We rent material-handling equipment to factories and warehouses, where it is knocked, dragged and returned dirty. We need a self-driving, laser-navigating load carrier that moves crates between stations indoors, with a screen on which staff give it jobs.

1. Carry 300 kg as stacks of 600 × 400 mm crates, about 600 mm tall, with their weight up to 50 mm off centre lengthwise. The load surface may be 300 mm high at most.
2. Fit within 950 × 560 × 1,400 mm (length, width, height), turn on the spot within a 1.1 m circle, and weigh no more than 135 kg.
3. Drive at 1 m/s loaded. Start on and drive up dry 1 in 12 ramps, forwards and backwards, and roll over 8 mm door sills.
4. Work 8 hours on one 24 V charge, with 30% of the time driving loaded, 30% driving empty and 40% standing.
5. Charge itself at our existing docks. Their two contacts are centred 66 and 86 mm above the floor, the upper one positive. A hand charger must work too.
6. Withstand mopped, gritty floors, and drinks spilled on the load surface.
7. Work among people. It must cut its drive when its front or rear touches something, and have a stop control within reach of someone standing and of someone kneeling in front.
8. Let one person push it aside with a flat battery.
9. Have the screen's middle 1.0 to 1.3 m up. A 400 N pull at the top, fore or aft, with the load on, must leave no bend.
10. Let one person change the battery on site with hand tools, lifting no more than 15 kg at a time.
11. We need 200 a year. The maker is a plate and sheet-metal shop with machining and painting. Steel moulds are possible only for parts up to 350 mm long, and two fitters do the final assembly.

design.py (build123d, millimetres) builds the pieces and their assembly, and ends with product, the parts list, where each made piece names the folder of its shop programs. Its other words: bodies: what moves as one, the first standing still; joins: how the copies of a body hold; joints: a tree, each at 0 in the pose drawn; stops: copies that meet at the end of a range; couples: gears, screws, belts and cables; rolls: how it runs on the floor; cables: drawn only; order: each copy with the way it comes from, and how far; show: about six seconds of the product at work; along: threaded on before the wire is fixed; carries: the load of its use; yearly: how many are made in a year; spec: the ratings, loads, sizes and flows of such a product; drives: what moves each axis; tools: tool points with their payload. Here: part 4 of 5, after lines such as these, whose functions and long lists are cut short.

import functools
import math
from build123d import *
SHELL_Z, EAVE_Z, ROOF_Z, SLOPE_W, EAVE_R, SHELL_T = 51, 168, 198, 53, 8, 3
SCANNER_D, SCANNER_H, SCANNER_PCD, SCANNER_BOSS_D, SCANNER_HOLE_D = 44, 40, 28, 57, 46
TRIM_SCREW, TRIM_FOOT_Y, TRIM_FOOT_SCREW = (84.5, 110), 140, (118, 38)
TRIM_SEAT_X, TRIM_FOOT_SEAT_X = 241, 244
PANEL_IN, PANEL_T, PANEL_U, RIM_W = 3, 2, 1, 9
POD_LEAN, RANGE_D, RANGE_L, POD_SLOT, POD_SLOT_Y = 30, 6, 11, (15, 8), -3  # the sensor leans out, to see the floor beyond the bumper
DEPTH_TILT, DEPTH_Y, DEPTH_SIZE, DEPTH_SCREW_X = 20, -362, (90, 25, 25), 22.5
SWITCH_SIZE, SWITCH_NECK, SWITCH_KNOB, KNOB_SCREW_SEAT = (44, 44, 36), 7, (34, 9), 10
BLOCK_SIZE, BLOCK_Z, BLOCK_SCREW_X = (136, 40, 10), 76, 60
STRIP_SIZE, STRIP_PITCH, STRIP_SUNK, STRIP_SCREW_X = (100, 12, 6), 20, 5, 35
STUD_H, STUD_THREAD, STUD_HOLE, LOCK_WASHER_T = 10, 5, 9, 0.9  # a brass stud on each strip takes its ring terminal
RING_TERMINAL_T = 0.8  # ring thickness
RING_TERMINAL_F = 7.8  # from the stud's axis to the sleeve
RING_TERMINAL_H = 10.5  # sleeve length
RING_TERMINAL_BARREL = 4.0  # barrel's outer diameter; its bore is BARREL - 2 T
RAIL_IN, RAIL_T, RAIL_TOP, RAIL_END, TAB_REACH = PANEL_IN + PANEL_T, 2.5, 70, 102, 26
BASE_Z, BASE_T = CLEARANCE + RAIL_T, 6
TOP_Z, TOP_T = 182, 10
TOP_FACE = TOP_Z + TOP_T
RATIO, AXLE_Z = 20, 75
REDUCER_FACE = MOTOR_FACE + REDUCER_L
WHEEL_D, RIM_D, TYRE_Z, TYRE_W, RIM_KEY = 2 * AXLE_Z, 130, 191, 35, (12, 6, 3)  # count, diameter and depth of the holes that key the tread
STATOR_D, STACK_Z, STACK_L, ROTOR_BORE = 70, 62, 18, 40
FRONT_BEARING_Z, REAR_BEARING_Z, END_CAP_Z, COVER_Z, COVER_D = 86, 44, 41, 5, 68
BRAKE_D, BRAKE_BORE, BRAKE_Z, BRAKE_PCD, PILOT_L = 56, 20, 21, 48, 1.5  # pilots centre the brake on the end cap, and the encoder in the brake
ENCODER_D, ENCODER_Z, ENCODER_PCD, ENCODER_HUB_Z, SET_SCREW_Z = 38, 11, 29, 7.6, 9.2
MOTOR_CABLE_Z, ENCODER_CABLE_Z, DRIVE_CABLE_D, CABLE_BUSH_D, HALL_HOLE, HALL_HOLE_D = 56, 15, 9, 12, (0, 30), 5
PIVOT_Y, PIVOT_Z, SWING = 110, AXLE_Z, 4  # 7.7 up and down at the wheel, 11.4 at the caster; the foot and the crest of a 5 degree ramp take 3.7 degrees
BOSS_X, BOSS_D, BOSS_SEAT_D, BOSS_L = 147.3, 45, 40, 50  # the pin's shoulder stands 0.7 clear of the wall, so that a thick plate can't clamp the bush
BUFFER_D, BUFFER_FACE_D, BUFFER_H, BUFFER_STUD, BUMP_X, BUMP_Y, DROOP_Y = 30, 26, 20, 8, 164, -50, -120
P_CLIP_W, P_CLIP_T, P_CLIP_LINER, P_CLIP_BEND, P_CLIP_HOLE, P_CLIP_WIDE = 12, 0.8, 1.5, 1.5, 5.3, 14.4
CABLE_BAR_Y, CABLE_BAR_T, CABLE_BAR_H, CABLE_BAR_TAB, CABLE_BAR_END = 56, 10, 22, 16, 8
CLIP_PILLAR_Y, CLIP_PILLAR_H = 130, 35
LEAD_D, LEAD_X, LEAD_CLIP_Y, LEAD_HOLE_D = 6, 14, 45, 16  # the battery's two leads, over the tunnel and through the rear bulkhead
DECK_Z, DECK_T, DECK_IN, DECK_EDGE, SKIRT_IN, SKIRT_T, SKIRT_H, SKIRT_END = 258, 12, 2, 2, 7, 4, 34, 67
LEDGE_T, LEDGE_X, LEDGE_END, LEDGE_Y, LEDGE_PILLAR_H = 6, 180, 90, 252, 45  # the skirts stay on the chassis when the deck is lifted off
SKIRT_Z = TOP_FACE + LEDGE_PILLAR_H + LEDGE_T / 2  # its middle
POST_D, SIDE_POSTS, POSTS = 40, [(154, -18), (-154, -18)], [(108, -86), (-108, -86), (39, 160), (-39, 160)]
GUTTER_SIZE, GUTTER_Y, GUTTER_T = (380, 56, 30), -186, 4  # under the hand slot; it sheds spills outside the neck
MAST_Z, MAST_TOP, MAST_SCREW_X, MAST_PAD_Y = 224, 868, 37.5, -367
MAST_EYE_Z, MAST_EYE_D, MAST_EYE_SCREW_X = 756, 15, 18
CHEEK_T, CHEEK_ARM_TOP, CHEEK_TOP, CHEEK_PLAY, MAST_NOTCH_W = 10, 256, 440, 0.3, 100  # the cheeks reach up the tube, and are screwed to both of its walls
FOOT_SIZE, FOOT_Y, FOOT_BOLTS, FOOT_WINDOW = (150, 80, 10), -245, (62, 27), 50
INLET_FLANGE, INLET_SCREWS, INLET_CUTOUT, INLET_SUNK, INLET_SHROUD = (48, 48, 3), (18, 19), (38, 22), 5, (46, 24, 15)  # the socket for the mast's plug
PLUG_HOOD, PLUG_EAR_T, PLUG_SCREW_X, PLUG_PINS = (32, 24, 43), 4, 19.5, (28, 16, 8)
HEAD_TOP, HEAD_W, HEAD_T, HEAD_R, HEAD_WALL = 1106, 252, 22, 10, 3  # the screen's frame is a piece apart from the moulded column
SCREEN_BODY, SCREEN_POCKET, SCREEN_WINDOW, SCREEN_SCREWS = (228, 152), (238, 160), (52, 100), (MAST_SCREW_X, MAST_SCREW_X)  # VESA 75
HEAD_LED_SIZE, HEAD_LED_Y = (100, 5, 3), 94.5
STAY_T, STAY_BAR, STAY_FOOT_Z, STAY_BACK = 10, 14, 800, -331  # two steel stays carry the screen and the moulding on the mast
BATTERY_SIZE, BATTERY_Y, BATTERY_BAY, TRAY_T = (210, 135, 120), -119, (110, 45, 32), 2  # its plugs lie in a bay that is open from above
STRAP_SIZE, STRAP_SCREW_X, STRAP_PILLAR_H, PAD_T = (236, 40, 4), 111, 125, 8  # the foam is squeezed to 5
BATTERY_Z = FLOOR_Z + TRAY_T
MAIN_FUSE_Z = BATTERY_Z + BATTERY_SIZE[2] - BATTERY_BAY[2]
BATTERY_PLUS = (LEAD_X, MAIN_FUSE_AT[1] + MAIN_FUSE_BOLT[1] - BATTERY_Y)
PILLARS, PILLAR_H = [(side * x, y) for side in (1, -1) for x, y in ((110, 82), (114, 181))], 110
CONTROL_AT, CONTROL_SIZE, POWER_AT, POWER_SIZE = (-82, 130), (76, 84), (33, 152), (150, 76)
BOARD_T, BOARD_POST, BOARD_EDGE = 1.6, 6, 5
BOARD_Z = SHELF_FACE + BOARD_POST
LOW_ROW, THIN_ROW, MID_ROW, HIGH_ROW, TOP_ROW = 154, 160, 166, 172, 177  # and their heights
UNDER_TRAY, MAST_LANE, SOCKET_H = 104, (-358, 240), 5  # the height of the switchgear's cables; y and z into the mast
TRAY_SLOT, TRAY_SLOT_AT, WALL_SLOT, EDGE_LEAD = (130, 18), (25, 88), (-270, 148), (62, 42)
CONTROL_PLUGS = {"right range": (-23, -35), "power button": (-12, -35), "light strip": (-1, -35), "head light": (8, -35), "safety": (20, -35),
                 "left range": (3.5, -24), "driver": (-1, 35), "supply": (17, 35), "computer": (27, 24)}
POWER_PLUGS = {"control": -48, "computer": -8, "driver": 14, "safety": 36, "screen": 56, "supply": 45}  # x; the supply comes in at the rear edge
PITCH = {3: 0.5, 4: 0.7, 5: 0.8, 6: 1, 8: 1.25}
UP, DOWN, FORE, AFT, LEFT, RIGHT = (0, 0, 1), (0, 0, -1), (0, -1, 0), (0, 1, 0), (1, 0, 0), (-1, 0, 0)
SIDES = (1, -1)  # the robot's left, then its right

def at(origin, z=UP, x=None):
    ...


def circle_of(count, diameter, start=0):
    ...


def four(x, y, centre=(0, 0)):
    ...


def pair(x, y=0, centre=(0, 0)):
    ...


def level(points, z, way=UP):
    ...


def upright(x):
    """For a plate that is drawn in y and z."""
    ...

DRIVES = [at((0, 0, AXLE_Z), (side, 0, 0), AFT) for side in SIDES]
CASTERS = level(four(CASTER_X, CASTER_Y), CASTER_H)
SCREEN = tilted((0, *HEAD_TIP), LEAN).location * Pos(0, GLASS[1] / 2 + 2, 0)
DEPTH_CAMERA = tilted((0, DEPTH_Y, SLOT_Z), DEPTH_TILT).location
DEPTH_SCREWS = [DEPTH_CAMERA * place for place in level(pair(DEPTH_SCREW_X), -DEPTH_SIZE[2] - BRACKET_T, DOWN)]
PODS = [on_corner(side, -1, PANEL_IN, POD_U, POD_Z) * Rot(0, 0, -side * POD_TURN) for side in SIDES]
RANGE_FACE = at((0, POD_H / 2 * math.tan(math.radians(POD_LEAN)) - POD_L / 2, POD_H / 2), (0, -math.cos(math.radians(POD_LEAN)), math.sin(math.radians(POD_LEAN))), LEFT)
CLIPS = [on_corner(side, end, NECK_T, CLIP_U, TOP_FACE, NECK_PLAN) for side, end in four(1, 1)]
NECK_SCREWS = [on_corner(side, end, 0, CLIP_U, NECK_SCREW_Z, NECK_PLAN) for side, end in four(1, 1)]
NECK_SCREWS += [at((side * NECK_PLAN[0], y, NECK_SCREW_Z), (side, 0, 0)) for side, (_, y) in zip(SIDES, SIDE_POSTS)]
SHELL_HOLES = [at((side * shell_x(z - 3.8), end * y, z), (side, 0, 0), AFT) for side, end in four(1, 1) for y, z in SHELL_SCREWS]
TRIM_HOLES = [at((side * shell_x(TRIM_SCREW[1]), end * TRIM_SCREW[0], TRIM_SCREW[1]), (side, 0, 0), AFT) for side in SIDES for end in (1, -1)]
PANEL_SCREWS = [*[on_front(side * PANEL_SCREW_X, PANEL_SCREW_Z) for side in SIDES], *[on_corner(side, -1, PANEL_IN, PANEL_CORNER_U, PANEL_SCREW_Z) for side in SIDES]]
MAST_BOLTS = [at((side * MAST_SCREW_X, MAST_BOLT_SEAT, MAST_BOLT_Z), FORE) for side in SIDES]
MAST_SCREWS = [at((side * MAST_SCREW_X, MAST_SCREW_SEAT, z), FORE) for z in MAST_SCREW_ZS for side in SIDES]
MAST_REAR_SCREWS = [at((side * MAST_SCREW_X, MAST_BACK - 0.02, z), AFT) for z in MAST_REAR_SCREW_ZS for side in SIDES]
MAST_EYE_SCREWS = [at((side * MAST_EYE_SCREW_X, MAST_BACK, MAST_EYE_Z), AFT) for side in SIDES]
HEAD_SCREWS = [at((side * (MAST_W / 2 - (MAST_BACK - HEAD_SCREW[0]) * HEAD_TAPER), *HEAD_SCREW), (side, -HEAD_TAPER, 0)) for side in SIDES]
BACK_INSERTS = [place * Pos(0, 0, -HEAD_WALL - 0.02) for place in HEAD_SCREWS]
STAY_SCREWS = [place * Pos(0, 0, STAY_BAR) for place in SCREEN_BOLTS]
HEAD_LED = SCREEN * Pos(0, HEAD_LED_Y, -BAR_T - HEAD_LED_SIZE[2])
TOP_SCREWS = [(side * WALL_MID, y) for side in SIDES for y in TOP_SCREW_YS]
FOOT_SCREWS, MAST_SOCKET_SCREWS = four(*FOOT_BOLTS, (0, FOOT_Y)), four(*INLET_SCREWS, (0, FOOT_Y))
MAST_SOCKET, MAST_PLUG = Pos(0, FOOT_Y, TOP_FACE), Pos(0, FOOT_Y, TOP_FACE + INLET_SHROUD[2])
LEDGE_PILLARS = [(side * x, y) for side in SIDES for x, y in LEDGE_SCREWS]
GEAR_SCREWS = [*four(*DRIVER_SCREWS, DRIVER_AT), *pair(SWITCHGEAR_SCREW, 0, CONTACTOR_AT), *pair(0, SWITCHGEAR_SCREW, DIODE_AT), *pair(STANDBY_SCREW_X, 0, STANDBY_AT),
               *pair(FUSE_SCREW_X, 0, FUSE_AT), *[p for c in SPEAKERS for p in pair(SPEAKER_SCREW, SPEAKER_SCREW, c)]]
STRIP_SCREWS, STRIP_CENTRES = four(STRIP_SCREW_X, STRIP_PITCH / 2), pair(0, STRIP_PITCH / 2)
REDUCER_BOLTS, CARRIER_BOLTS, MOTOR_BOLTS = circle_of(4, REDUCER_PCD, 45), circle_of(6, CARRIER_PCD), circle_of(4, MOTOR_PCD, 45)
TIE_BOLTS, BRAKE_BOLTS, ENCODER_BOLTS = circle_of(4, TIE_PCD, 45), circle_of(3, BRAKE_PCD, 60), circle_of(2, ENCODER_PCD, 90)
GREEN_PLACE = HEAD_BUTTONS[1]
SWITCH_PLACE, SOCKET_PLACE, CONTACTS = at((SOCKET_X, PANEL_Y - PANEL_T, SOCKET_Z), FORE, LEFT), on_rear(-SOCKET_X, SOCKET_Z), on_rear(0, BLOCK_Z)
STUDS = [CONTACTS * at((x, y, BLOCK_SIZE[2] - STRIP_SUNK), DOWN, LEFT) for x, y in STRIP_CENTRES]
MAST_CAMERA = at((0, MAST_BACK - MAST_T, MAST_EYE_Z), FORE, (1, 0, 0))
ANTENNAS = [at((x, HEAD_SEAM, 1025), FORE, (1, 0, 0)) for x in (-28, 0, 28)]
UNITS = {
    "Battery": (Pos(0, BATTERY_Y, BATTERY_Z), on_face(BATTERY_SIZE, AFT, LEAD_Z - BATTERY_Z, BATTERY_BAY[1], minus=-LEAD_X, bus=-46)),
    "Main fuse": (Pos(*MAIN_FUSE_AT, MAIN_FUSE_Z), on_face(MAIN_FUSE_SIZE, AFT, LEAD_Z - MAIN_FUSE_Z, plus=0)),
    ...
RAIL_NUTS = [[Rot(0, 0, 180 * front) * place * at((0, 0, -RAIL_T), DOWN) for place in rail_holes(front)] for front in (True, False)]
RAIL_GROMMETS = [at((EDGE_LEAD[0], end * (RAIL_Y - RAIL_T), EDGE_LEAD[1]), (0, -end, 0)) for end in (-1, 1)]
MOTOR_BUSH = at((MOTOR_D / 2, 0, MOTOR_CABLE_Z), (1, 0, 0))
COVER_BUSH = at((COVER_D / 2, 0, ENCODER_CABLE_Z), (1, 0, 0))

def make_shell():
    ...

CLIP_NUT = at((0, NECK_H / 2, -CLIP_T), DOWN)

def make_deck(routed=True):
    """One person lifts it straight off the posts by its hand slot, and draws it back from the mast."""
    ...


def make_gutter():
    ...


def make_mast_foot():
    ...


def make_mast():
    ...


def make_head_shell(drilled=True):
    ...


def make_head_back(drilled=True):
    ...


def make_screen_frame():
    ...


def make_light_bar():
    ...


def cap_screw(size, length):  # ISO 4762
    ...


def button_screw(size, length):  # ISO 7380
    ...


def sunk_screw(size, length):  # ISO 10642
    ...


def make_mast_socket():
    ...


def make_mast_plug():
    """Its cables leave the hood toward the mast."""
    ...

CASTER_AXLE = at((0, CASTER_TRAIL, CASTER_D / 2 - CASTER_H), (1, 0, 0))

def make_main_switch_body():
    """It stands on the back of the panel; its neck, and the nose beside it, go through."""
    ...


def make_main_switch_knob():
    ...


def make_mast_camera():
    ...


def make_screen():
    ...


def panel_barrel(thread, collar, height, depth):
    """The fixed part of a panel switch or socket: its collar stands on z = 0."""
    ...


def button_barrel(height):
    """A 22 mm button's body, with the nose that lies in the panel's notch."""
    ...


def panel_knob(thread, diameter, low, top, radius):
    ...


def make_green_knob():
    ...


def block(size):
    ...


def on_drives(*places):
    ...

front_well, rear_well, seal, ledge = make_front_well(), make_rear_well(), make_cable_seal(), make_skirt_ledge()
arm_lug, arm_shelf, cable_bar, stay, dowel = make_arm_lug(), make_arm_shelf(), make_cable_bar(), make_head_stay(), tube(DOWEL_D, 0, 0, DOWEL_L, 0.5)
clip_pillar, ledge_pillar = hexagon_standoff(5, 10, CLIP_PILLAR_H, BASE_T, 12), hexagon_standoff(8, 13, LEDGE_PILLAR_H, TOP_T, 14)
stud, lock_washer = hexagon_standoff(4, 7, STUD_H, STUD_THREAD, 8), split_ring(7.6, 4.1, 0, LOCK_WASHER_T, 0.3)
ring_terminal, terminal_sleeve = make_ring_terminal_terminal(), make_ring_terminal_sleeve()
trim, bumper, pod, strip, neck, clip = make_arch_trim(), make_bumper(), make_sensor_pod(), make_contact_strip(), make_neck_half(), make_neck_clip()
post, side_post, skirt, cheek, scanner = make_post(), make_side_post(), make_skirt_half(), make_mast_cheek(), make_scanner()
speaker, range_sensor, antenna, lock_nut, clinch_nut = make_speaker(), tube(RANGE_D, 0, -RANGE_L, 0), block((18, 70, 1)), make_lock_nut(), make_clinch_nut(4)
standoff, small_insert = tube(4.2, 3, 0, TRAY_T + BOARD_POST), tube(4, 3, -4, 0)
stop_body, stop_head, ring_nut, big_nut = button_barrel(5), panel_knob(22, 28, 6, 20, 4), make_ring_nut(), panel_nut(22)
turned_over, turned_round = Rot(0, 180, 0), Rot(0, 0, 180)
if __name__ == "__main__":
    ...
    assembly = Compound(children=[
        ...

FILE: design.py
        *[CONTACTS * place * strip for place in level(STRIP_CENTRES, BLOCK_SIZE[2] - STRIP_SUNK)],  # Contact strip
        *[CONTACTS * place * cap_screw(4, 10) for place in level(STRIP_SCREWS, 0, DOWN) + level(pair(BLOCK_SCREW_X), -PANEL_T, DOWN)],  # Contact screw
        *[place * stud for place in STUDS],  # Contact stud
        *[place * Pos(0, 0, STUD_H) * ring_terminal for place in STUDS],  # Ring terminal
        *[place * Pos(0, 0, STUD_H) * terminal_sleeve for place in STUDS],  # Terminal sleeve
        *[place * Pos(0, 0, STUD_H + RING_TERMINAL_T) * lock_washer for place in STUDS],  # Terminal washer
        *[place * Pos(0, 0, STUD_H + RING_TERMINAL_T + LOCK_WASHER_T) * cap_screw(4, 8) for place in STUDS],  # Terminal screw
        SWITCH_PLACE * make_main_switch_body(),  # Main switch body-1
        SWITCH_PLACE * make_main_switch_knob(),  # Main switch knob-1
        SWITCH_PLACE * at((0, 0, -KNOB_SCREW_SEAT), DOWN) * cap_screw(3, 16),  # Knob screw-1
        SWITCH_PLACE * Pos(0, 0, -PANEL_T) * big_nut,  # Main switch nut-1
        SOCKET_PLACE * panel_barrel(22, 28, 3, 24),  # Charging socket-1
        SOCKET_PLACE * panel_knob(22, 26, 3.1, 8, 2),  # Charging socket cap-1
        SOCKET_PLACE * Pos(0, 0, -PANEL_T) * big_nut,  # Charging socket nut-1
        Pos(0, 0, 0) * make_shell(),  # Shell-1
        *[place * button_screw(4, 10) for place in SHELL_HOLES],  # Shell screw
        *[turn * trim for turn in (Rot(), turned_round)],  # Arch trim
        *[at((side * TRIM_SEAT_X, end * TRIM_SCREW[0], TRIM_SCREW[1]), (side, 0, 0)) * button_screw(3, 16) for side in SIDES for end in (1, -1)],  # Trim screw
        *[place * at((0, 0, -SHELL_T - 0.05), DOWN) * lock_nut for place in TRIM_HOLES],  # Trim nut
        *[at((side * TRIM_FOOT_SEAT_X, end * TRIM_FOOT_SCREW[0], TRIM_FOOT_SCREW[1]), (side, 0, 0)) * cap_screw(4, 20) for side in SIDES for end in (1, -1)],  # Trim foot screw
        *[turn * bumper for turn in (turned_round, Rot())],  # Bumper
        Pos(0, FOOT_Y, TOP_FACE) * make_mast_foot(),  # Mast foot-1
        *[upright(side * MAST_SCREW_X - CHEEK_T / 2) * cheek for side in SIDES],  # Mast cheek
        *[place * cap_screw(8, 20) for place in level(FOOT_SCREWS, TOP_FACE + FOOT_SIZE[2])],  # Foot screw
        MAST_SOCKET * make_mast_socket(),  # Mast socket-1
        *[place * cap_screw(4, 10) for place in level(MAST_SOCKET_SCREWS, TOP_FACE + INLET_FLANGE[2])],  # Socket screw
        MAST_PLUG * make_mast_plug(),  # Mast plug-1
        *[MAST_PLUG * place * cap_screw(3, 10) for place in level(pair(PLUG_SCREW_X), PLUG_EAR_T)],  # Plug screw
        Pos(0, 0, DECK_Z) * make_deck(),  # Deck-1
        *[Pos(0, 0, SKIRT_Z) * turn * skirt for turn in (Rot(), turned_over)],  # Skirt half
        *[Pos(0, 0, SKIRT_Z) * turn * ledge for turn in (Rot(), turned_over)],  # Skirt ledge
        *[place * ledge_pillar for place in level(LEDGE_PILLARS, TOP_FACE)],  # Ledge pillar
        *[place * cap_screw(8, 16) for place in level(LEDGE_PILLARS, SKIRT_Z + LEDGE_T / 2)],  # Ledge screw
        Pos(0, GUTTER_Y, DECK_Z - GUTTER_SIZE[2]) * make_gutter(),  # Gutter-1
        *[place * sunk_screw(8, 25) for place in level(SIDE_POSTS + POSTS, DECK_Z + DECK_T - 0.04)],  # Deck screw
        Pos(0, 0, 0) * make_mast(),  # Mast-1
        *[place * cap_screw(5, 12) for place in MAST_BOLTS],  # Mast bolt
        *[place * sunk_screw(5, 14) for place in MAST_SCREWS + MAST_REAR_SCREWS],  # Mast screw
        MAST_CAMERA * make_mast_camera(),  # Mast camera-1
        *[place * button_screw(3, 8) for place in MAST_EYE_SCREWS + HEAD_SCREWS],  # Head screw
        Pos(0, 0, 0) * make_head_shell(),  # Head shell-1
        *[upright(side * MAST_SCREW_X - STAY_T / 2) * stay for side in SIDES],  # Head stay
        SCREEN * make_screen_frame(),  # Screen frame-1
        SCREEN * make_screen(),  # Touchscreen-1
        *[place * cap_screw(4, 25) for place in STAY_SCREWS],  # Screen screw
        HEAD_LED * block(HEAD_LED_SIZE),  # Head LED-1
        SCREEN * make_light_bar(),  # Light bar-1
        GREEN_PLACE * button_barrel(13),  # Green button body-1
        GREEN_PLACE * make_green_knob(),  # Green button head-1
        GREEN_PLACE * Pos(0, 0, -HEAD_WALL) * ring_nut,  # Green button nut-1
        Pos(0, 0, 0) * make_head_back(),  # Head back-1
        *[place * small_insert for place in BACK_INSERTS],  # Back insert
        *[place * antenna for place in ANTENNAS],  # Antenna
    ])


def made(material, finish):
    return {"material": material, "finish": finish}


def bought(name, material, finish, grams, threads=()):
    return {"bought": name, "material": material, "finish": finish, "grams": grams, **({"threads": list(threads)} if threads else {})}


def tapped(size, points, z0, z1, male=False, pitch=None):
    return [{"male": male, "d": size, "pitch": pitch or PITCH[size], "from": [x, y, z0], "to": [x, y, z1]} for x, y in points]


def panel_unit(name, size, parts, material="PA6", grams=(30, 6, 4), nut_height=3):
    """A panel switch or socket as sold: its body, its knob and its nut."""
    pitch = 1.5 if size == 22 else 1
    (body, body_finish), (knob, knob_finish), nut = parts
    return {body: bought(name, material, body_finish, grams[0], tapped(size, [(0, 0)], -12, 0, True, pitch)), knob: bought(name, material, knob_finish, grams[1]),
            nut: bought(name, "brass", "nickel", grams[2], tapped(size, [(0, 0)], -nut_height, 0, False, pitch))}


def black(name):
    return {"bought": name, "finish": "blackened steel"}


STEEL, SHEET, ALLOY, BENDING_ALLOY = "mild steel S235", "steel DC01", "aluminium 6061-T6", "aluminium 5052-H32"
BLACK, GREY, ORANGE, CYAN = "#262626 paint", "#424242 paint", "#f07f2e paint", "#19e6f0 plastic"
MOTOR = "frameless brushless servo motor 70 x 18, 24 V 400 W, 1.27 N m at 3000 rpm, 3600 rpm unloaded, 3.5 N m peak, Hall sensors"
BRAKE = "spring-applied brake 2 N m, 24 V 8 W to open, held open at 12 V 2 W, bore 10, 56 x 20"
ENCODER = "incremental kit encoder 38 x 10, bore 8, pilot 20, 2500 lines, 5 V, with a Hall input"
REDUCER = "two-stage planetary reducer 60 x 84 with its motor adapter, 20:1, 44 N m, 70 N m peak, keyed shaft 14"
EYE = "barrel camera M12 x 1 with its nut, USB 5 V 1 W"
CASTER = "low heavy-duty swivel castor, top plate 100 x 80, 75 x 40 polyurethane, 300 kg"
P_CLIP = "P-clip {} mm, band 12 wide, rubber-lined steel, M5"
MAIN_SWITCH = "rotary battery isolator switch, 22 mm neck, 100 A, 48 V DC, with covered terminals"
RING_TERMINAL = "crimp ring terminal M4, blue, 1.5-2.5 mm2"
WHEEL_BEARING = "double-row angular contact ball bearing 3205-2RS, 25 x 52 x 20.6"

MADE = {
    **{name: made(STEEL, BLACK) for name in ("Base plate", "Rear base plate", "Side wall", "Bulkhead", "Caster shelf", "Top plate", "Battery lid")},
    **{name: made(STEEL, BLACK) for name in ("Left arm", "Right arm", "Arm lug", "Arm shelf", "Cable bar", "Pivot boss")},
    **{name: made(STEEL, GREY) for name in ("Skirt half", "Skirt ledge", "Mast foot", "Mast cheek")},
    **{name: made(STEEL, "zinc steel") for name in ("Keeper", "Post", "Side post", "Battery strap", "Head stay")},
    **{name: made(SHEET, BLACK) for name in ("Front rail", "Rear rail", "Neck half", "Drive tunnel", "Front well", "Rear well")},
    **{name: made(BENDING_ALLOY, BLACK) for name in ("Deck", "Gutter")},
    **{name: made(SHEET, "#383838 paint") for name in ("Front panel", "Panel rim", "Rear panel")},
    **{name: made(SHEET, "zinc steel") for name in ("Neck clip", "Battery tray")},
    **{name: made("steel C45", "blackened steel") for name in ("Pivot pin", "Rotor shaft", "Wheel shaft")},
    **{name: made(ALLOY, "aluminium") for name in ("Motor housing", "Motor end cap", "Motor cover", "Bearing carrier", "Wheel hub")},
    **{name: made("ABS", GREY) for name in ("Arch trim", "Head shell", "Head back", "Screen frame")},
    **{name: made("FR4", "green") for name in ("Control board", "Power board")},
    "Electronics tray": made(BENDING_ALLOY, "aluminium"),
    "Camera bracket": made(BENDING_ALLOY, "black anodised"),
    "Wheel cap": made(ALLOY, GREY),
    "Tyre": made("TPU", "black rubber"),  # the rim is blasted and primed before the tread is moulded on
    "Shell": made("ABS", ORANGE),
    "Shell pad": made("rubber EPDM", "black rubber"),
    **{name: made("foam", "black foam") for name in ("Battery pad", "Cable seal")},
    "Light lens": made("acrylic", CYAN),
    "Light bar": made("resin", CYAN),
    **{name: made("resin", "#383838 plastic") for name in ("Sensor pod", "Camera hood")},
    "Contact block": made("acetal (POM)", "black plastic"),
    "Contact strip": made("copper", "nickel"),
    "Mast": made("aluminium 6063-T6", "#4a4a4a paint"),
}

BOUGHT = {
    **{name: {"bought": size} for name, size in {
        "Top screw": "ISO4762 M5x20", "Lid screw": "ISO4762 M5x20", "Rail screw": "ISO10642 M4x8", "Rail nut": "CLINCH M4", "Clip nut": "CLINCH M4",
        "Set screw": "ISO4026 M2x3", "Trim nut": "ISO10511 M3", "Pin screw": "ISO4762 M6x20", "Keeper screw": "ISO4762 M8x16", "Caster screw": "ISO4762 M8x12",
        "Brake screw": "ISO4762 M3x30", "Encoder screw": "ISO4762 M3x16", "Cover screw": "ISO4762 M3x20", "Motor screw": "ISO4762 M5x16", "Reducer screw": "ISO7380 M5x16",
        "Carrier screw": "ISO4762 M6x20", "Hub screw": "ISO4762 M6x14", "Strap screw": "ISO4762 M5x12", "Floor screw": "ISO4762 M4x8", "Tray screw": "ISO4762 M5x10",
        "Unit screw": "ISO7380 M4x6", "Screen screw": "ISO4762 M4x25", "Board screw": "ISO4762 M3x6", "Camera screw": "ISO4762 M3x6", "Scanner screw": "ISO4762 M3x16", "Post screw": "ISO4762 M8x20",
        "Clip screw": "ISO4762 M4x10", "Contact screw": "ISO4762 M4x10", "Foot screw": "ISO4762 M8x20", "Standoff": "STANDOFF M3x8", "Back insert": "INSERT M3x4",
        "Front bearing inner": "BEARING 6002", "Front bearing outer": "BEARING 6002", "Rear bearing inner": "BEARING 6000", "Rear bearing outer": "BEARING 6000",
        "Dowel": "ISO2338 5x12", "Terminal screw": "ISO4762 M4x8", "Unit nut": "CLINCH M4", "Tunnel nut": "CLINCH M5", "Cable clip screw": "ISO7380 M5x8", "Fuse bolt": "ISO4762 M6x20",
        "Socket screw": "ISO4762 M4x10", "Plug screw": "ISO4762 M3x10", "Knob screw": "ISO4762 M3x16", "Ledge screw": "ISO4762 M8x16"}.items()},
    **{name: black(size) for name, size in {
        "Cap screw": "ISO7380 M4x10", "Neck screw": "ISO7380 M4x8", "Panel screw": "ISO7380 M4x8", "Rim screw": "ISO7380 M3x10", "Shell screw": "ISO7380 M4x10", "Trim screw": "ISO7380 M3x16",
        "Trim foot screw": "ISO4762 M4x20", "Deck screw": "ISO10642 M8x25", "Mast bolt": "ISO4762 M5x12", "Head screw": "ISO7380 M3x8"}.items()},
    "Mast screw": {"bought": "ISO10642 M5x14", "finish": "#424242 paint"},
    "Bush": bought("wrapped PTFE-lined collar bush, 20 x 23 x 16.5, collar 30", "steel, PTFE-lined", "bronze", 17),
    "Rubber stop": bought("rubber buffer stop 30 x 20, stud M8 x 8", "rubber", "black rubber", 28, tapped(8, [(0, 0)], 0, -BUFFER_STUD, True)),
    "Caster plate": bought(CASTER, "steel", "zinc steel", 380),
    "Caster fork": bought(CASTER, "steel", "zinc steel", 360),
    "Caster wheel": bought(CASTER, "polyurethane on nylon", "black plastic", 220),
    "Stator": bought(MOTOR, "laminated silicon steel, copper windings", "copper", 271),
    "Hall board": bought(MOTOR, "FR4", "green", 3),
    "Rotor": bought(MOTOR, "steel ring with neodymium magnets", "nickel", 112),
    "Wave washer": {**bought("wave spring washer for bearing 6000, 25.6 x 21.4 x 0.3, free height 2.5, 40 N at 1.0", "spring steel", "blackened steel", 0.4), "flexible": True},
    "Brake key": bought("parallel key DIN6885 A 3 x 3 x 10, steel C45", "steel C45", "steel", 0.7),
    "Motor key": bought("parallel key DIN6885 A 5 x 5 x 12, steel C45", "steel C45", "steel", 2),
    "Brake body": bought(BRAKE, "steel", "zinc steel", 260, tapped(3, ENCODER_BOLTS, BRAKE_Z, BRAKE_Z + 8)),
    "Brake disc": bought(BRAKE, "steel hub, disc with linings", "black", 30),
    "Encoder body": bought(ENCODER, "PC", "black plastic", 14),
    "Encoder disc": bought(ENCODER, "aluminium", "aluminium", 3, [{"male": False, "d": 2, "pitch": 0.4, "from": [7, 0, SET_SCREW_Z], "to": [4, 0, SET_SCREW_Z]}]),
    "Cable bush": bought("rubber cable bush 9 x 12, flange 14", "rubber", "black rubber", 1),
    "Rail grommet": bought("rubber cable bush 3 x 6, flange 9", "rubber", "black rubber", 0.2),
    "Lead grommet": bought("split rubber cable bush 6 x 16, flange 20", "rubber", "black rubber", 2.5),
    "Drive clip": bought(P_CLIP.format(DRIVE_CABLE_D), "zinc steel", "zinc steel", 5.2),
    "Drive clip liner": {**bought(P_CLIP.format(DRIVE_CABLE_D), "rubber", "black rubber", 1), "flexible": True},
    "Lead clip": bought(P_CLIP.format(LEAD_D), "zinc steel", "zinc steel", 4.4),
    "Lead clip liner": {**bought(P_CLIP.format(LEAD_D), "rubber", "black rubber", 0.7), "flexible": True},
    "Mast socket": bought("keyed hybrid panel socket, 32 poles, 3 A, with screened data pairs", "PA6", "black plastic", 35, tapped(3, pair(PLUG_SCREW_X), INLET_SHROUD[2], INLET_SHROUD[2] - 8)),
    "Mast plug": bought("keyed hybrid plug, 32 poles, 3 A, in a side-entry hood with a cable clamp", "PA6", "black plastic", 40),
    "Edge guard": bought("self-adhesive rubber edge trim, 280 long", "rubber", "black rubber", 5),
    "Reducer case": bought(REDUCER, "steel", "blackened steel", 760, tapped(5, REDUCER_BOLTS, REDUCER_FACE, REDUCER_FACE - 12)),
    "Reducer input": bought(REDUCER, "steel", "steel", 160),
    "Reducer output": bought(REDUCER, "steel", "steel", 280),
    "Wheel bearing inner": bought(WHEEL_BEARING, "bearing steel", "steel", 50),
    "Wheel bearing outer": bought(WHEEL_BEARING, "bearing steel", "steel", 130),
    "Bore circlip": {**bought("bore circlip DIN 472 52 x 2, groove 55 x 2.15", "spring steel", "blackened steel", 9), "flexible": True},
    "Circlip": {**bought("shaft circlip DIN 471 25 x 1.2, groove 23.9 x 1.3", "spring steel", "blackened steel", 2), "flexible": True},
    "Battery": bought("lithium iron phosphate battery 24 V 30 Ah, 60 A, 100 A peak, with protection board, thermistor, CAN, M6 plus terminal and folding handle", "ABS case", "#2a4a8a plastic", 7200,
                      tapped(6, [BATTERY_PLUS], MAIN_FUSE_Z - BATTERY_Z, MAIN_FUSE_Z - BATTERY_Z - 12)),
    "Main fuse": bought("insulated bolt-on battery terminal fuse 60 A, 58 V, with a keyed outlet", "PA6", "red plastic", 45),
    "Fuse block": bought("covered fuse block with plus and minus bars, a 10 A branch fuse, a 15 A charge fuse and a 1 A standby fuse, 32 V", "PA6", "red plastic", 150),
    "Standby pack": bought("NiMH standby pack 24 V 0.8 Ah, with its own charger and a 2 A fuse", "ABS case", "black plastic", 300),
    "Servo driver": bought("two-channel servo driver 24 V, 2 x 30 A, 60 A peak, CAN, with a separate logic supply, a precharge terminal, two-channel enable, "
                           "brake outputs that drop to half voltage, and a release inlet with a diode to each brake", "aluminium", "black anodised", 650),
    "Contactor": bought("DC contactor 100 A, coil 24 V with economiser, 1 W held, with mirror contact", "PA6", "black plastic", 190),
    "Charge diodes": bought("dual Schottky diode module 2 x 30 A 100 V, common cathode, insulated base, with minus terminals", "PA6", "black plastic", 60),
    "Contact stud": bought("male-female hexagon standoff M4 x 10 + 5, 7 across flats, brass", "brass", "brass", 3.3, tapped(4, [(0, 0)], 0, -STUD_THREAD, True) + tapped(4, [(0, 0)], STUD_H, STUD_H - 8)),
    "Ring terminal": bought(RING_TERMINAL, "copper, tinned", "tin", 0.74),
    "Terminal sleeve": bought(RING_TERMINAL, "pvc", "blue plastic", 0.09),
    "Terminal washer": bought("spring lock washer M4, DIN 127 B, 4.1 x 7.6 x 0.9", "zinc steel", "zinc steel", 0.2),
    "Speaker": bought("framed loudspeaker 53 x 22, 8 ohm, 3 W", "steel", "zinc steel", 65),
    "Pillar": bought("hexagon standoff M5 x 110, male and female", "steel", "zinc steel", 72, tapped(5, [(0, 0)], 0, -BASE_T, True) + tapped(5, [(0, 0)], PILLAR_H, PILLAR_H - 12)),
    "Clip pillar": bought("hexagon standoff M5 x 35, male and female", "steel", "zinc steel", 23, tapped(5, [(0, 0)], 0, -BASE_T, True) + tapped(5, [(0, 0)], CLIP_PILLAR_H, CLIP_PILLAR_H - 12)),
    "Ledge pillar": bought("hexagon standoff M8 x 45, male and female", "steel", "zinc steel", 50, tapped(8, [(0, 0)], 0, -TOP_T, True) + tapped(8, [(0, 0)], LEDGE_PILLAR_H, LEDGE_PILLAR_H - 14)),
    "Strap pillar": bought("hexagon standoff M5 x 125, male and female", "steel", "zinc steel", 82,
                           tapped(5, [(0, 0)], 0, -BASE_T - TRAY_T, True) + tapped(5, [(0, 0)], STRAP_PILLAR_H, STRAP_PILLAR_H - 12)),
    "Computer": bought("passively cooled ARM navigation computer 12 V 12 W, with powered scanner ports and 2 x 3 W audio", "aluminium", "black anodised", 480),
    "Safety relay": bought("configurable two-channel safety relay 24 V 3 W, for stop buttons and 8k2 edges, with monitored reset, contactor feedback, two outputs and CAN", "PA6", "yellow plastic", 150),
    "Depth camera": bought("stereo depth camera 90 x 25 x 25, USB 5 V 2 W", "aluminium", "#181818 plastic", 75, tapped(3, pair(DEPTH_SCREW_X), -DEPTH_SIZE[2], 8 - DEPTH_SIZE[2])),
    "Mast camera": bought("time-of-flight depth camera, USB 5 V 2 W", "aluminium", "black plastic", 45, tapped(3, pair(MAST_EYE_SCREW_X), 0, 8)),
    "Front camera": bought(EYE, "aluminium", "black plastic", 8, tapped(12, [(0, 0)], -12, 0, True, 1)),
    "Front camera nut": bought(EYE, "brass", "nickel", 2, tapped(12, [(0, 0)], -3, 0, False, 1)),
    "Laser scanner": bought("2D laser scanner 44 x 40, 25 m, Ethernet, 12 V 2 W", "PC", "#30343a plastic", 90, tapped(3, circle_of(3, SCANNER_PCD, 90), 0, 8)),
    "Range sensor": bought("time-of-flight range sensor 6 x 11, 5 V 0.1 W", "PC", "black plastic", 1),
    "LED strip": bought("flexible LED strip 30 wide, self-adhesive, 5 V 4 W", "silicone", "white plastic", 45),
    "Lens tape": bought("double-sided acrylic foam tape, 4 wide, 0.5 thick, from the roll", "foam", "grey foam", 0.7),
    "Head LED": bought("LED bar 100 x 5, self-adhesive, 5 V 1 W", "FR4", "white plastic", 2.5),
    "Bumper": bought("pressure-sensitive safety edge 25 x 22, self-adhesive, 8k2", "rubber EPDM", "black rubber", 380),
    "Touchscreen": bought("10.1 inch touchscreen computer, 217 x 136 active, 12 V 10 W, 4G and Wi-Fi", "glass", "#0a0a0a plastic", 620, tapped(4, four(*SCREEN_SCREWS), HEAD_WALL - HEAD_T, HEAD_WALL - HEAD_T + 8)),
    "Antenna": bought("self-adhesive flat antenna 70 x 18", "FR4", "black plastic", 2),
    "Stop disc": bought("yellow legend disc 40 for a 22 mm stop button", "PC", "yellow plastic", 2),
    **panel_unit("emergency stop button 22 mm, 28 mm head, twist release, 2 NC and 1 NO", 22, (("Stop body", "yellow plastic"), ("Stop head", "#e8262c plastic"), "Stop nut"), nut_height=6),
    **panel_unit("vandal-proof momentary button, M16 x 1, flush, 3 A", 16, (("Button body", "#e4e4e4 paint"), ("Button cap", "#e4e4e4 paint"), "Button nut"), "aluminium", (11, 1.1, 2.5)),
    **panel_unit("mushroom push button 22 mm, 38 mm head, momentary, 2 NO", 22, (("Green button body", "chrome"), ("Green button head", "#12b896 plastic"), "Green button nut"), nut_height=6),
    "Main switch body": bought(MAIN_SWITCH, "PA6", "black plastic", 120, tapped(22, [(0, 0)], 0, -SWITCH_NECK, True, 1.5) + tapped(3, [(0, 0)], 0, 8)),
    "Main switch knob": bought(MAIN_SWITCH, "PA6", "red plastic", 6),
    "Main switch nut": bought(MAIN_SWITCH, "brass", "nickel", 4, tapped(22, [(0, 0)], -3, 0, False, 1.5)),
    **panel_unit("capped charging socket 22 mm, 2 poles, 15 A", 22, (("Charging socket", "nickel"), ("Charging socket cap", "black plastic"), "Charging socket nut")),
}


def copies(name, last, first=1):
    return [f"{name}-{k}" for k in range(first, last + 1)]


def share(k, *names):
    """The copies that belong to side k (1 or 2); a (name, count) has several a side."""
    counted = [name if isinstance(name, tuple) else (name, 1) for name in names]
    return [copy for name, count in counted for copy in copies(name, k * count, (k - 1) * count + 1)]


def put(names, way=None, travel=60, **words):
    names = [names] if isinstance(names, str) else names
    return {"put": names, **({"from": list(way), "travel": travel} if way else {}), **words}


def group(name, *steps):
    return {"group": name, "steps": list(steps)}


def one_by_one(name, places, first=1, travel=30):
    return [put(f"{name}-{first + k}", [round(v, 5) for v in place.z_axis.direction], travel) for k, place in enumerate(places)]

# The screws of the drives, suspension, casters and mast are set with medium threadlocker, which the joins leave out
BASES, RAILS = ("Base plate-1", "Rear base plate-1"), ("Front rail-1", "Rear rail-1")
BODIES, JOINTS, JOINS, STOPS, COUPLES, MOTORS, DRIVE_STEPS = {"frame": []}, [], [], [], [], [], []
for k, (side, hand) in enumerate(zip(SIDES, ("left", "right")), 1):
    arm, out, inward, radial = f"{hand.title()} arm-1", (side, 0, 0), (-side, 0, 0), AFT
    own = functools.partial(share, k)
    bushes, welded_on = own(("Bush", 2)), own("Pivot boss", "Arm lug", "Arm shelf", "Cable bar")
    BODIES[f"{hand} arm"] = [arm, *bushes, *welded_on, *share(k + 2, "Caster plate", ("Caster screw", 4)), *own(
        "Rubber stop", ("Drive clip", 2), ("Drive clip liner", 2), ("Cable clip screw", 2), "Motor housing", "Stator", "Hall board", "Front bearing outer", "Rear bearing outer", "Wave washer", "Motor end cap", "Brake body",
        ("Brake screw", 3), "Encoder body", ("Encoder screw", 2), "Motor cover", ("Cover screw", 4), ("Cable bush", 2), "Reducer case", ("Motor screw", 4), ("Reducer screw", 4), "Bearing carrier",
        "Wheel bearing outer", "Bore circlip", ("Carrier screw", 6))]
    BODIES[f"{hand} rotor"] = own("Rotor", "Rotor shaft", "Front bearing inner", "Rear bearing inner", "Brake key", "Brake disc", "Encoder disc", "Set screw", "Motor key", "Reducer input")
    BODIES[f"{hand} wheel"] = own("Reducer output", "Wheel bearing inner", "Wheel shaft", "Circlip", "Wheel hub", "Tyre", ("Hub screw", 6), "Wheel cap", ("Cap screw", 5))
    JOINTS += [{"name": f"{hand} arm", "type": "hinge", "on": "frame", "moves": f"{hand} arm", "at": [side * (BOSS_X + BOSS_L / 2), PIVOT_Y, PIVOT_Z], "axis": [1, 0, 0],
                "range": [-SWING, SWING], "holds_by": "load"},  # the floor sets it, under its two wheels
               {"name": f"{hand} wheel", "type": "hinge", "on": f"{hand} arm", "moves": f"{hand} wheel", "at": [side * (TYRE_Z + TYRE_W / 2), 0, AXLE_Z], "axis": [1, 0, 0]},
               {"name": f"{hand} rotor", "type": "hinge", "on": f"{hand} arm", "moves": f"{hand} rotor", "at": [side * STACK_Z, 0, AXLE_Z], "axis": [1, 0, 0]}]
    STOPS += [{"joint": f"{hand} arm", "at": -SWING, "between": [f"Rubber stop-{k}", "Top plate-1"]}, {"joint": f"{hand} arm", "at": SWING, "between": [arm, f"Rubber stop-{k + 2}"]}]
    COUPLES += [{"follows": f"{hand} rotor", "drive": f"{hand} wheel", "ratio": RATIO, "between": own("Reducer input", "Reducer output"), "unit": True}]
    MOTORS += [{"joint": f"{hand} wheel", "by": own("Stator", "Rotor"), "rated": 22.8, "peak": 46, "speed": 920, "brake": True}]  # 1.27 N m x 20 x 0.9; the driver's 42 A give the peak; 920 degrees a second are 1.2 m/s
    JOINS += [*[[arm, other, "weld"] for other in welded_on], *[[name, BASES[k - 1], "weld"] for name in (f"Bulkhead-{k}", "Drive tunnel-1", *copies(("Front well", "Rear well")[k - 1], 2))],
              *[[f"Side wall-{k}", other, "weld"] for other in (*BASES, *copies("Bulkhead", 2), f"Caster shelf-{k}")],
              [f"Mast cheek-{k}", "Mast foot-1", "weld"], [*own("Skirt half", "Skirt ledge"), "weld"],  # MIG fillets, stitched on the skirts; the other edges of the tunnel and the wells get seam sealer
              [f"Tunnel nut-{k}", "Drive tunnel-1", "press"], [f"Cable seal-{k}", "Drive tunnel-1", "glue"], [f"Lead grommet-{k}", "Bulkhead-2", "press"],
              *[[bush, f"Pivot boss-{k}", "press"] for bush in bushes], [f"Dowel-{k + 2}", f"Side post-{k}", "press"],
              *[[*own(*names), how] for *names, how in (
                  ("Stator", "Motor housing", "glue"), ("Rotor", "Rotor shaft", "glue"), ("Front bearing inner", "Rotor shaft", "press"), ("Rear bearing inner", "Rotor shaft", "press"),
                  ("Wheel bearing outer", "Bearing carrier", "press"), ("Wheel bearing inner", "Wheel shaft", "press"), ("Tyre", "Wheel hub", "overmould"), ("Range sensor", "Sensor pod", "glue"),
                  ("Dowel", "Side wall", "press"))],
              *[[bush, f"{holder}-{k}", "press"] for bush, holder in zip(own(("Cable bush", 2)), ("Motor housing", "Motor cover"))],
              [f"Sensor pod-{k}", "Front panel-1", "glue"], [f"Bumper-{k}", RAILS[k - 1], "glue"],
              *[[copy, RAILS[k - 1], how] for name, count, how in (("Shell pad", 2, "glue"), ("Rail nut", len(RAIL_NUTS[0]), "press"), ("Rail grommet", 1, "press")) for copy in own((name, count))],
              [f"Back insert-{k}", "Head back-1", "press"]]  # the knurled inserts are melted in
    DRIVE_STEPS += [
        group(f"{hand} rotor", put(own("Rotor shaft")), put(own("Rotor"), inward, 80), put(own("Front bearing inner", "Front bearing outer"), out, 40),
              put(own("Rear bearing inner", "Rear bearing outer"), inward, 50)),
        group(f"{hand} end cap", put(own("Motor end cap")), put(own("Wave washer"), out, 15)),
        group(f"{hand} motor", put(own("Motor housing")), put(own("Stator", "Hall board"), inward, 45), put(f"@{hand} rotor", inward, 80), put(f"@{hand} end cap", inward, 50),
              put(own("Brake key"), radial, 40), put(own("Brake body", "Brake disc"), inward, 40), put(own(("Brake screw", 3)), inward, 35), put(own("Encoder body", "Encoder disc"), inward, 20),
              put(own(("Encoder screw", 2)), inward, 20), put(own("Set screw"), radial, 25), put(own("Motor cover"), inward, 40), put(own(("Cover screw", 4)), inward, 55), put(own(("Cable bush", 2)), radial, 15),
              put(own("Motor key"), radial, 40), put(own("Reducer case", "Reducer input", "Reducer output"), out, 30), put(own(("Motor screw", 4)), out, 100)),
        group(f"{hand} spindle", put(own("Bearing carrier")), put(own("Wheel bearing inner", "Wheel bearing outer"), out, 30), put(own("Bore circlip"), out, 15),
              put(own("Wheel shaft"), out, 40), put(own("Circlip"), inward, 15)),
        group(f"{hand} wheel", put(own("Wheel hub")), put(own("Tyre"), in_place="poured")),
        group(f"{hand} arm", put(arm), put(own("Pivot boss"), inward, 30), put(own("Arm lug"), UP, 30), put(own("Arm shelf"), DOWN, 20), put(own("Cable bar"), inward, 20),
              put(bushes[0], inward, 25), put(bushes[1], out, 25), put(own("Rubber stop"), UP, 15),
              put(f"@{hand} motor", inward, 50), put(own(("Reducer screw", 4)), out, 50), put(f"@{hand} spindle", out, 40), put(own(("Carrier screw", 6)), out, 65),
              put(f"@{hand} wheel", out, 50), put(own(("Hub screw", 6)), out, 20), put(own("Wheel cap"), out, 20), put(own(("Cap screw", 5)), out, 25),
              *[put(share(n, "Drive clip", "Drive clip liner"), UP, 60) for n in (2 * k - 1, 2 * k)], put(own(("Cable clip screw", 2)), UP, 60)),
        put(own("Pivot pin"), inward, 80), put(own(("Pin screw", 4)), inward, 30), put(f"Rubber stop-{k + 2}", UP, 15), put(f"@{hand} arm", out, 240), put(own("Keeper"), out, 50),
        put(own("Keeper screw"), out, 60)]

CASTER_NAMES = ["front left", "front right", "rear left", "rear right"]
for k, (name, place, carrier_body) in enumerate(zip(CASTER_NAMES, CASTERS, ("frame", "frame", "left arm", "right arm")), 1):
    BODIES[f"{name} fork"], BODIES[f"{name} caster"] = [f"Caster fork-{k}"], [f"Caster wheel-{k}"]
    JOINTS += [{"name": f"{name} swivel", "type": "hinge", "on": carrier_body, "moves": f"{name} fork", "at": list(place.position), "axis": [0, 0, 1]},
               {"name": f"{name} caster", "type": "hinge", "on": f"{name} fork", "moves": f"{name} caster", "at": list((place * CASTER_AXLE).position), "axis": [1, 0, 0]}]
    DRIVE_STEPS += [put(share(k, "Caster plate", "Caster fork", "Caster wheel"), DOWN, 110), put(share(k, ("Caster screw", 4)), DOWN, 110)]

JOINS += [*[[name, "Front panel-1", "glue"] for name in ("Panel rim-1", *copies("Lens tape", 2), "Camera hood-1")], ["Battery pad-1", "Battery strap-1", "glue"],
          *[[name, "Light lens-1", "glue"] for name in (*copies("Lens tape", 2), "LED strip-1")],
          *[[name, "Screen frame-1", "glue"] for name in ("Head LED-1", "Light bar-1")], *[[name, "Head back-1", "glue"] for name in copies("Antenna", 3)],
          *[[name, "Electronics tray-1", "press"] for name in (*copies("Standoff", 8), *copies("Unit nut", 6))], *[[*share(k, "Clip nut", "Neck clip"), "press"] for k in range(1, 5)],
          ["Edge guard-1", "Electronics tray-1", "glue"], ["Gutter-1", "Deck-1", "weld"]]  # the gutter's is a TIG stitch

ORDER = [
    put("Base plate-1"), put(copies("Side wall", 2), UP, 30), put("Rear base plate-1", DOWN, 30), put(copies("Bulkhead", 2), UP, 160), put(copies("Caster shelf", 2), DOWN, 90),
    group("tunnel", put("Drive tunnel-1"), put(copies("Tunnel nut", 2), DOWN, 15)), put("@tunnel", UP, 160), put([*copies("Front well", 2), *copies("Rear well", 2)], UP, 160),
    put(copies("Dowel", 2), UP, 15),
    *DRIVE_STEPS,
    *[put(f"Cable seal-{k}", path=[[0, 15, 0], [0, 0, 130]]) for k in (1, 2)], put(copies("Lead grommet", 2), AFT, 20),
    *[step for k, (rail_copy, nuts, pads, way) in enumerate(zip(RAILS, RAIL_NUTS, (copies("Shell pad", 2), copies("Shell pad", 4, 3)), (FORE, AFT))) for step in (
        group(f"rail {k + 1}", put(rail_copy), *one_by_one("Rail nut", nuts, 1 + k * len(nuts), 10), *one_by_one("Rail grommet", RAIL_GROMMETS[k:k + 1], k + 1, 10),
              put(pads[0], LEFT, 20), put(pads[1], RIGHT, 20)), put(f"@rail {k + 1}", way, 280))],
    put(copies("Rail screw", 8), DOWN, 30),
    put("Servo driver-1", path=[[0, -10, 0], [0, 0, 160]]),
    put(["Contactor-1", "Charge diodes-1", "Standby pack-1", "Fuse block-1", *copies("Speaker", 2), "Battery tray-1"], UP, 160), put(copies("Floor screw", len(GEAR_SCREWS)), UP, 160),
    group("depth camera", put("Camera bracket-1"), *one_by_one("Depth camera", [DEPTH_CAMERA]), *one_by_one("Camera screw", DEPTH_SCREWS, travel=10)),
    put("@depth camera", UP, 160), put(copies("Floor screw", len(GEAR_SCREWS) + 2, len(GEAR_SCREWS) + 1), UP, 160), put([*copies("Pillar", 4), *copies("Strap pillar", 2), *copies("Clip pillar", 4)], UP, 160),
    *[put(share(k, name, f"{name} liner"), UP, 120) for name, numbers in (("Drive clip", range(5, 9)), ("Lead clip", (1, 2))) for k in numbers], put(copies("Cable clip screw", 10, 5), UP, 120),
    *[group(f"clip {k}", put(f"Neck clip-{k}"), *one_by_one("Clip nut", [place * CLIP_NUT], k, 10)) for k, place in enumerate(CLIPS, 1)],
    *[group(f"side post {k}", put(f"Side post-{k}"), put(f"Dowel-{k + 2}", DOWN, 15)) for k in (1, 2)],
    group("top plate", put("Top plate-1"), put([*copies("Post", 4, 3), *copies("Laser scanner", 2), *copies("Ledge pillar", 6), "Mast socket-1"], UP, 20),
          put("@side post 1", UP, 20), put("@side post 2", UP, 20), *[put(f"@clip {k}", UP, 20) for k in range(1, 5)],
          put([*copies("Post screw", 2), *copies("Post screw", 6, 5), *copies("Scanner screw", 6)], DOWN, 30), put([*copies("Clip screw", 4), *copies("Socket screw", 4)], UP, 40)),
    put("@top plate", UP, 40), put(copies("Top screw", len(TOP_SCREWS)), UP, 100), put(copies("Neck half", 2), UP, 80), *one_by_one("Neck screw", NECK_SCREWS, travel=12),
    *[group(f"pod {k}", put(f"Sensor pod-{k}"), *one_by_one("Range sensor", [place * RANGE_FACE], k, 15)) for k, place in enumerate(PODS, 1)],
    group("front panel", put("Front panel-1"), put("Panel rim-1", FORE, 90), put(copies("Lens tape", 2), AFT, 90), put("Light lens-1", AFT, 90), put("LED strip-1", AFT, 90), put("Camera hood-1", AFT, 20),
          *[put(f"@pod {k}", place.z_axis.direction, 15) for k, place in enumerate(PODS, 1)], put(["Front camera-1", "Stop disc-1"], FORE, 30),
          *[put(share(k, "Button body", "Button cap"), FORE, 35) for k in (1, 2)], put(["Stop body-1", "Stop head-1"], FORE, 40), put([*copies("Button nut", 2), "Stop nut-1", "Front camera nut-1"], AFT, 40)),
    put("@front panel", FORE, 100), *one_by_one("Panel screw", PANEL_SCREWS), put(copies("Rim screw", 2), FORE, 20),
    group("contacts", put("Contact block-1"), put(copies("Contact strip", 2), AFT, 10), put([*copies("Contact screw", 4), *copies("Contact stud", 2)], FORE, 20)),
    group("rear panel", put("Rear panel-1"), put("@contacts", AFT, 15), put(copies("Contact screw", 6, 5), FORE, 15), put("Main switch body-1", FORE, 40),
          put("Main switch nut-1", AFT, 20), put("Main switch knob-1", AFT, 20), put("Knob screw-1", AFT, 25), put(["Charging socket-1", "Charging socket cap-1"], AFT, 40), put("Charging socket nut-1", FORE, 40),
          *[put(share(k, "Ring terminal", "Terminal sleeve"), FORE, 15) for k in (1, 2)], put(copies("Terminal washer", 2), FORE, 15), put(copies("Terminal screw", 2), FORE, 15)),
    put("@rear panel", AFT, 50), put(copies("Panel screw", 8, 5), AFT, 20),
    group("shell", put("Shell-1"), *[step for k, (way, back) in enumerate(((LEFT, RIGHT), (RIGHT, LEFT)), 1)
                                     for step in (put(share(k, "Arch trim"), way, 40), put(share(k, ("Trim screw", 2)), way, 40), put(share(k, ("Trim nut", 2)), back, 20))]),
    put("@shell", UP, 240), *one_by_one("Shell screw", SHELL_HOLES),
    *[put(share(k, ("Trim foot screw", 2)), way, 40) for k, way in enumerate((LEFT, RIGHT), 1)], put("Bumper-1", FORE, 260), put("Bumper-2", AFT, 260),
    # The electronics and the battery go in through the top plate, and come out so for service once the deck is off
    group("electronics", put("Electronics tray-1"), put([*copies("Standoff", 8), *copies("Unit nut", 6)], DOWN, 15),
          put(["Edge guard-1", "Computer-1", "Safety relay-1", "Control board-1", "Power board-1"], UP, 30), put(copies("Board screw", 8), UP, 35), put(copies("Unit screw", 6), UP, 35)),
    put("@electronics", path=[[0, 0, 5], [0, -58, 0], [0, 0, 170]]), put(copies("Tray screw", 4), UP, 170),
    put("Battery-1", UP, 280), put("Main fuse-1", UP, 140), put("Fuse bolt-1", UP, 140),
    group("strap", put("Battery strap-1"), put("Battery pad-1", DOWN, 15)), put("@strap", UP, 120), put(copies("Strap screw", 2), UP, 120),
    group("lid", put("Battery lid-1"), put(copies("Post", 2), UP, 20), put(copies("Post screw", 4, 3), DOWN, 30)), put("@lid", UP, 140), put(copies("Lid screw", 4), UP, 140),
    group("head back", put("Head back-1"), put("Back insert-1", LEFT, 10), put("Back insert-2", RIGHT, 10), put(copies("Antenna", 3), FORE, 45)),
    group("screen", put("Screen frame-1"), *[step for name in ("Head LED", "Light bar", "Touchscreen") for step in one_by_one(name, [SCREEN])]),
    group("head", put("Head shell-1"), put("@screen", FORE, 90), put(copies("Head stay", 2), AFT, 110), *one_by_one("Screen screw", STAY_SCREWS),
          put(["Stop body-2", "Stop head-2"], UP, 40), put(["Green button body-1", "Green button head-1"], UP, 40),
          put(["Stop nut-2", "Green button nut-1"], path=[[0, 0, -36], [0, 45, 0]]), put("@head back", AFT, 40), put("Head screw-3", LEFT, 15), put("Head screw-4", RIGHT, 15)),
    group("mast foot", put("Mast foot-1"), put(copies("Mast cheek", 2), UP, 20)),
    # The mast is built and wired on the bench, down to its plug, and goes on and comes off whole, with its foot
    group("mast", put("Mast-1"), put("Mast camera-1", UP, 130), put(copies("Head screw", 2), AFT, 15), put("@head", UP, 80), put(copies("Mast screw", 4, 3), FORE, 25),
          put("@mast foot", DOWN, 230), put([*copies("Mast bolt", 2), *copies("Mast screw", 2)], FORE, 25), put(copies("Mast screw", 10, 5), AFT, 25)),
    put("@mast", UP, 90), put(copies("Foot screw", 4), UP, 130), put("Mast plug-1", UP, 80), put(copies("Plug screw", 2), UP, 80),
    *[step for k, way in enumerate((LEFT, RIGHT), 1) for step in (group(f"skirt {k}", put(f"Skirt ledge-{k}"), put(f"Skirt half-{k}", way, 40)), put(f"@skirt {k}", way, 240))],
    put(copies("Ledge screw", 6), UP, 40),
    group("deck", put("Deck-1"), put("Gutter-1", DOWN, 20)), put("@deck", path=[[0, 0, 40], [0, 100, 0]]), put(copies("Deck screw", 6), UP, 40),
]


def port(name, socket):
    place, sockets = UNITS[name]
    return place * sockets[socket] * Pos(0, 0, SOCKET_H)


def control_plug(name):
    return Pos(*CONTROL_AT, BOARD_Z + BOARD_T + 7) * Pos(*CONTROL_PLUGS[name])


def power_plug(name):
    way = AFT if name == "supply" else FORE
    return at((POWER_AT[0] + POWER_PLUGS[name], POWER_AT[1] + way[1] * POWER_SIZE[1] / 2, BOARD_Z + BOARD_T + 4.4), way)


def behind(place, depth, x=0, y=0):
    """A terminal on the back of a panel part."""
    return place * at((x, y, -depth), DOWN)


def cable(d, start, end, *moves, finish="black rubber", on=()):
    """A cable that leaves one terminal along its z and enters the other so. A move gives the next corner, with _ for a coordinate that stays; on names the bodies of its first points."""
    corners = [start.position]
    for move in moves:
        corners.append(Vector(*[old if new is None else new for old, new in zip(corners[-1], move)]))
    for k, place in ((1, start), (-1, end)):
        corners[k] = place.position + place.z_axis.direction * (corners[k] - place.position).dot(place.z_axis.direction)
    corners.append(end.position)
    ways = [(b - a).normalized() for a, b in zip(corners, corners[1:])]
    points = [(corners[0], ways[0])]
    for corner, a, b in zip(corners[1:], ways, ways[1:]):
        reach = 3.3 * d * math.tan(math.radians(a.get_angle(b)) / 2)
        points += [(corner - a * reach, a), (corner + b * reach, b)] if reach > 0.1 else []
    points.append((corners[-1], ways[-1]))
    return {"d": d, "finish": finish, "through": [[on[k] if k < len(on) else "frame", [round(v, 2) for v in p], [round(v, 3) for v in way]] for k, (p, way) in enumerate(points)]}


def to_the_mast(d, start, x, *moves):
    """From a side lane to the underside of the mast's socket."""
    return cable(d, start, behind(MAST_SOCKET, INLET_SUNK, x), *moves, (_, FOOT_Y, _), (_, _, _))


def up_the_mast(d, x, beside, end, *moves):
    """From the mast's plug between the cheeks and up the tube, past the camera."""
    y, z = MAST_LANE
    return cable(d, at((x, FOOT_Y - PLUG_HOOD[1] / 2, z), FORE), end, (_, y, _), (_, _, 340), (beside, _, 420), *moves)


def drive_cable(hand, start, socket, finish):
    """Straight aft from the drive to the driver; it is free only between its two clips."""
    first, last = start.position, port("Servo driver", f"{hand}_{socket}").position
    points = [*[(f"{hand} arm", y, first.Z) for y in (first.Y, CABLE_BAR_Y + P_CLIP_WIDE / 2)], *[("frame", y, last.Z) for y in (CLIP_PILLAR_Y - P_CLIP_WIDE / 2, last.Y)]]
    return {"d": DRIVE_CABLE_D, "finish": finish, "through": [[body, [round(v, 2) for v in (first.X, y, z)], list(AFT)] for body, y, z in points]}


def to_the_pod(side):
    """From the outer lane through the side wall."""
    return (_, WALL_SLOT[0] + 15, _), (side * 200, -280, _), (side * 205, -310, 145)


_, RED = None, "red rubber"
AT_EDGE = [place * Pos(0, 0, -RAIL_T) for place in RAIL_GROMMETS]
AT_SCREEN = functools.partial(behind, SCREEN, HEAD_T - HEAD_WALL)
AT_RANGE = [behind(place * RANGE_FACE, RANGE_L) for place in PODS]
AT_STUD = [place * at((RING_TERMINAL_F + RING_TERMINAL_H, 0, STUD_H + RING_TERMINAL_BARREL / 2), LEFT) for place in STUDS]
SLOT_Y, OVER_WELL = TRAY_SLOT_AT[1], 142
LOOP_Z, DOCK_LOOP_Z = 156, 118  # the rear panel's five leads lie in loops, so that it draws out 80 with them plugged in
BRAKE_LEAD_R, BRAKE_LEAD_TURN = 26, 25  # the brake's two cores leave the green cable at its end, beside the encoder
# Supply rails
#   24 V main: battery (25.6 V, 30 Ah) > 60 A fuse on its plus terminal > main switch > the fuse block's plus bar, on 10 mm2 cores. The switch, on the rear panel, cuts off all that the battery feeds.
#   24 V drive: plus bar > contactor > servo driver; 2 x 21 A rated, 2 x 42 A for two seconds.
#   24 V control, 3 A at most: plus bar > 10 A branch fuse > the power board's transistor switch. The power button turns that on, the control board holds it,
#     and lets go after a long press or on a flat battery. It feeds the four rails below.
#   24 V safety, 0.3 A: safety relay and the contactor's coil.
#   24 V logic, 0.9 A: the driver's logic and its two brakes. Beside it, 150 ohms charge the driver's capacitors before the contactor closes.
#   12 V, 1.8 A and 0.9 A: two converters on the power board > computer with its scanners and cameras, 21 W; touchscreen, 10 W.
#   5 V, 1.3 A: power board > control board (with its own 3.3 V) > the two lights and the range sensors.
#   24 V standby, 0.7 A: the standby pack, which the plus bar keeps charged through a 1 A fuse. It feeds only the brake release, for an hour.
#   Charge, 9 A: dock contacts and socket > a diode each > 15 A fuse > plus bar, so the main switch must be on. Neither the battery nor the other inlet can make an inlet live.
# Running time on 730 of the battery's 768 Wh
#   The control rails take 45 W on average: computer, scanners and cameras 21, dimmed screen 6, lights and control board 3, relay and contactor 4, driver's logic 3, held brakes 4, converters 4.
#   Rolling takes 109 W laden at 1 m/s and 37 W empty at 1.2 m/s. A shift of 30% laden, 30% empty and 40% at stations lasts 8.2 h; driving laden without a stop, 4.7 h.
# Drivers and inputs
#   Motors: servo driver, one channel each, by the orange cables (3 x 2.5 mm2, screened). Brakes, encoders and Hall sensors: its brake outputs and feedback inputs, by the green ones.
#   Both stop buttons and both bumper edges: safety relay, two channels. It drops the contactor and the driver's enable, and so the brakes close.
#     It stays off until the reset button is pressed and let go, and the contactor's mirror contact shows that it had opened.
#   Brake release, for pushing by hand: standby pack > the NO contact of the head's stop button > a contact of the green button > the driver's release inlet > a diode to each brake.
#     With that stop latched, and so the drives cut, the brakes are open as long as the green button is held: also with an edge pressed, the battery flat, a fuse blown or the main switch off.
#   Scanners and touchscreen (Ethernet), cameras (USB) and speakers: computer. Antennas: touchscreen. There is no fan.
#   Power button, range sensors and lights: control board. It has a serial line to the computer, and CAN to the driver, the battery and the relay,
#     which reports each of its inputs, the green button too, and takes a stop from it.
#   All that goes up the mast passes its plug; pulling that opens the stop circuit.
# The other plugs on the leads and the ties that bundle the loom aren't drawn
CABLES = [
    cable(LEAD_D, port("Main fuse", "plus"), port("Main switch", "line"), (_, 228, _), (-30, _, HIGH_ROW), (_, 310, LOOP_Z), (_, _, _), finish=RED),
    cable(LEAD_D, port("Main switch", "load"), port("Fuse block", "plus"), (_, 324, _), (-2, 262, 114), (_, _, LOOP_Z), (_, _, _), finish=RED),
    cable(LEAD_D, port("Battery", "minus"), port("Fuse block", "minus"), (_, port("Fuse block", "minus").position.Y, _)),
    cable(LEAD_D, port("Fuse block", "load"), port("Contactor", "line"), (_, _, UNDER_TRAY), (_, _, _), finish=RED),
    cable(LEAD_D, port("Contactor", "load"), port("Servo driver", "plus"), (_, _, UNDER_TRAY), finish=RED),
    cable(LEAD_D, port("Fuse block", "back"), port("Servo driver", "minus"), (_, _, UNDER_TRAY)),
    *[drive_cable(hand, drive * start, socket, finish) for hand, drive in zip(("left", "right"), DRIVES)
      for start, socket, finish in ((MOTOR_BUSH * Pos(0, 0, -4), "motor", "orange rubber"), (COVER_BUSH * Pos(0, 0, (ENCODER_D - COVER_D) / 2), "encoder", "green rubber"))],
    *[cable(2.5, drive * at((*HALL_HOLE, STACK_Z - 6.6), DOWN), drive * at((0, ENCODER_D / 2, ENCODER_CABLE_Z), AFT), (side * ENCODER_CABLE_Z, _, _), on=[f"{hand} arm"] * 4)
      for side, hand, drive in zip(SIDES, ("left", "right"), DRIVES)],
    *[cable(1.6, place * at((ENCODER_D / 2, 0, ENCODER_CABLE_Z), LEFT), place * at((BRAKE_LEAD_R, 0, BRAKE_Z), DOWN), (side * ENCODER_CABLE_Z, _, _), on=[f"{hand} arm"] * 4)
      for side, hand, place in zip(SIDES, ("left", "right"), on_drives(Rot(0, 0, -BRAKE_LEAD_TURN)))],
    cable(6, port("Fuse block", "branch"), power_plug("supply"), (_, _, power_plug("supply").position.Z), (_, 235, _)),
    cable(6, port("Charge diodes", "out"), port("Fuse block", "charger"), (_, _, UNDER_TRAY), (_, _, _)),
    cable(6, behind(SOCKET_PLACE, 24), port("Charge diodes", "socket"), (_, 330, _), (-48, 290, LOOP_Z), (_, _, _)),
    cable(3.5, AT_STUD[0], port("Charge diodes", "dock_plus"), (-54, _, _), (_, _, DOCK_LOOP_Z), (_, _, _), finish=RED),
    cable(3.5, AT_STUD[1], port("Charge diodes", "dock_minus"), (-64, _, _), (_, 340, _), (_, _, UNDER_TRAY), (_, 260, _), (_, _, _)),
    cable(2.5, port("Fuse block", "standby"), port("Standby pack", "charge"), (_, _, UNDER_TRAY), (_, _, _)),
    cable(2.5, port("Standby pack", "release"), port("Servo driver", "release"), (_, _, UNDER_TRAY)),
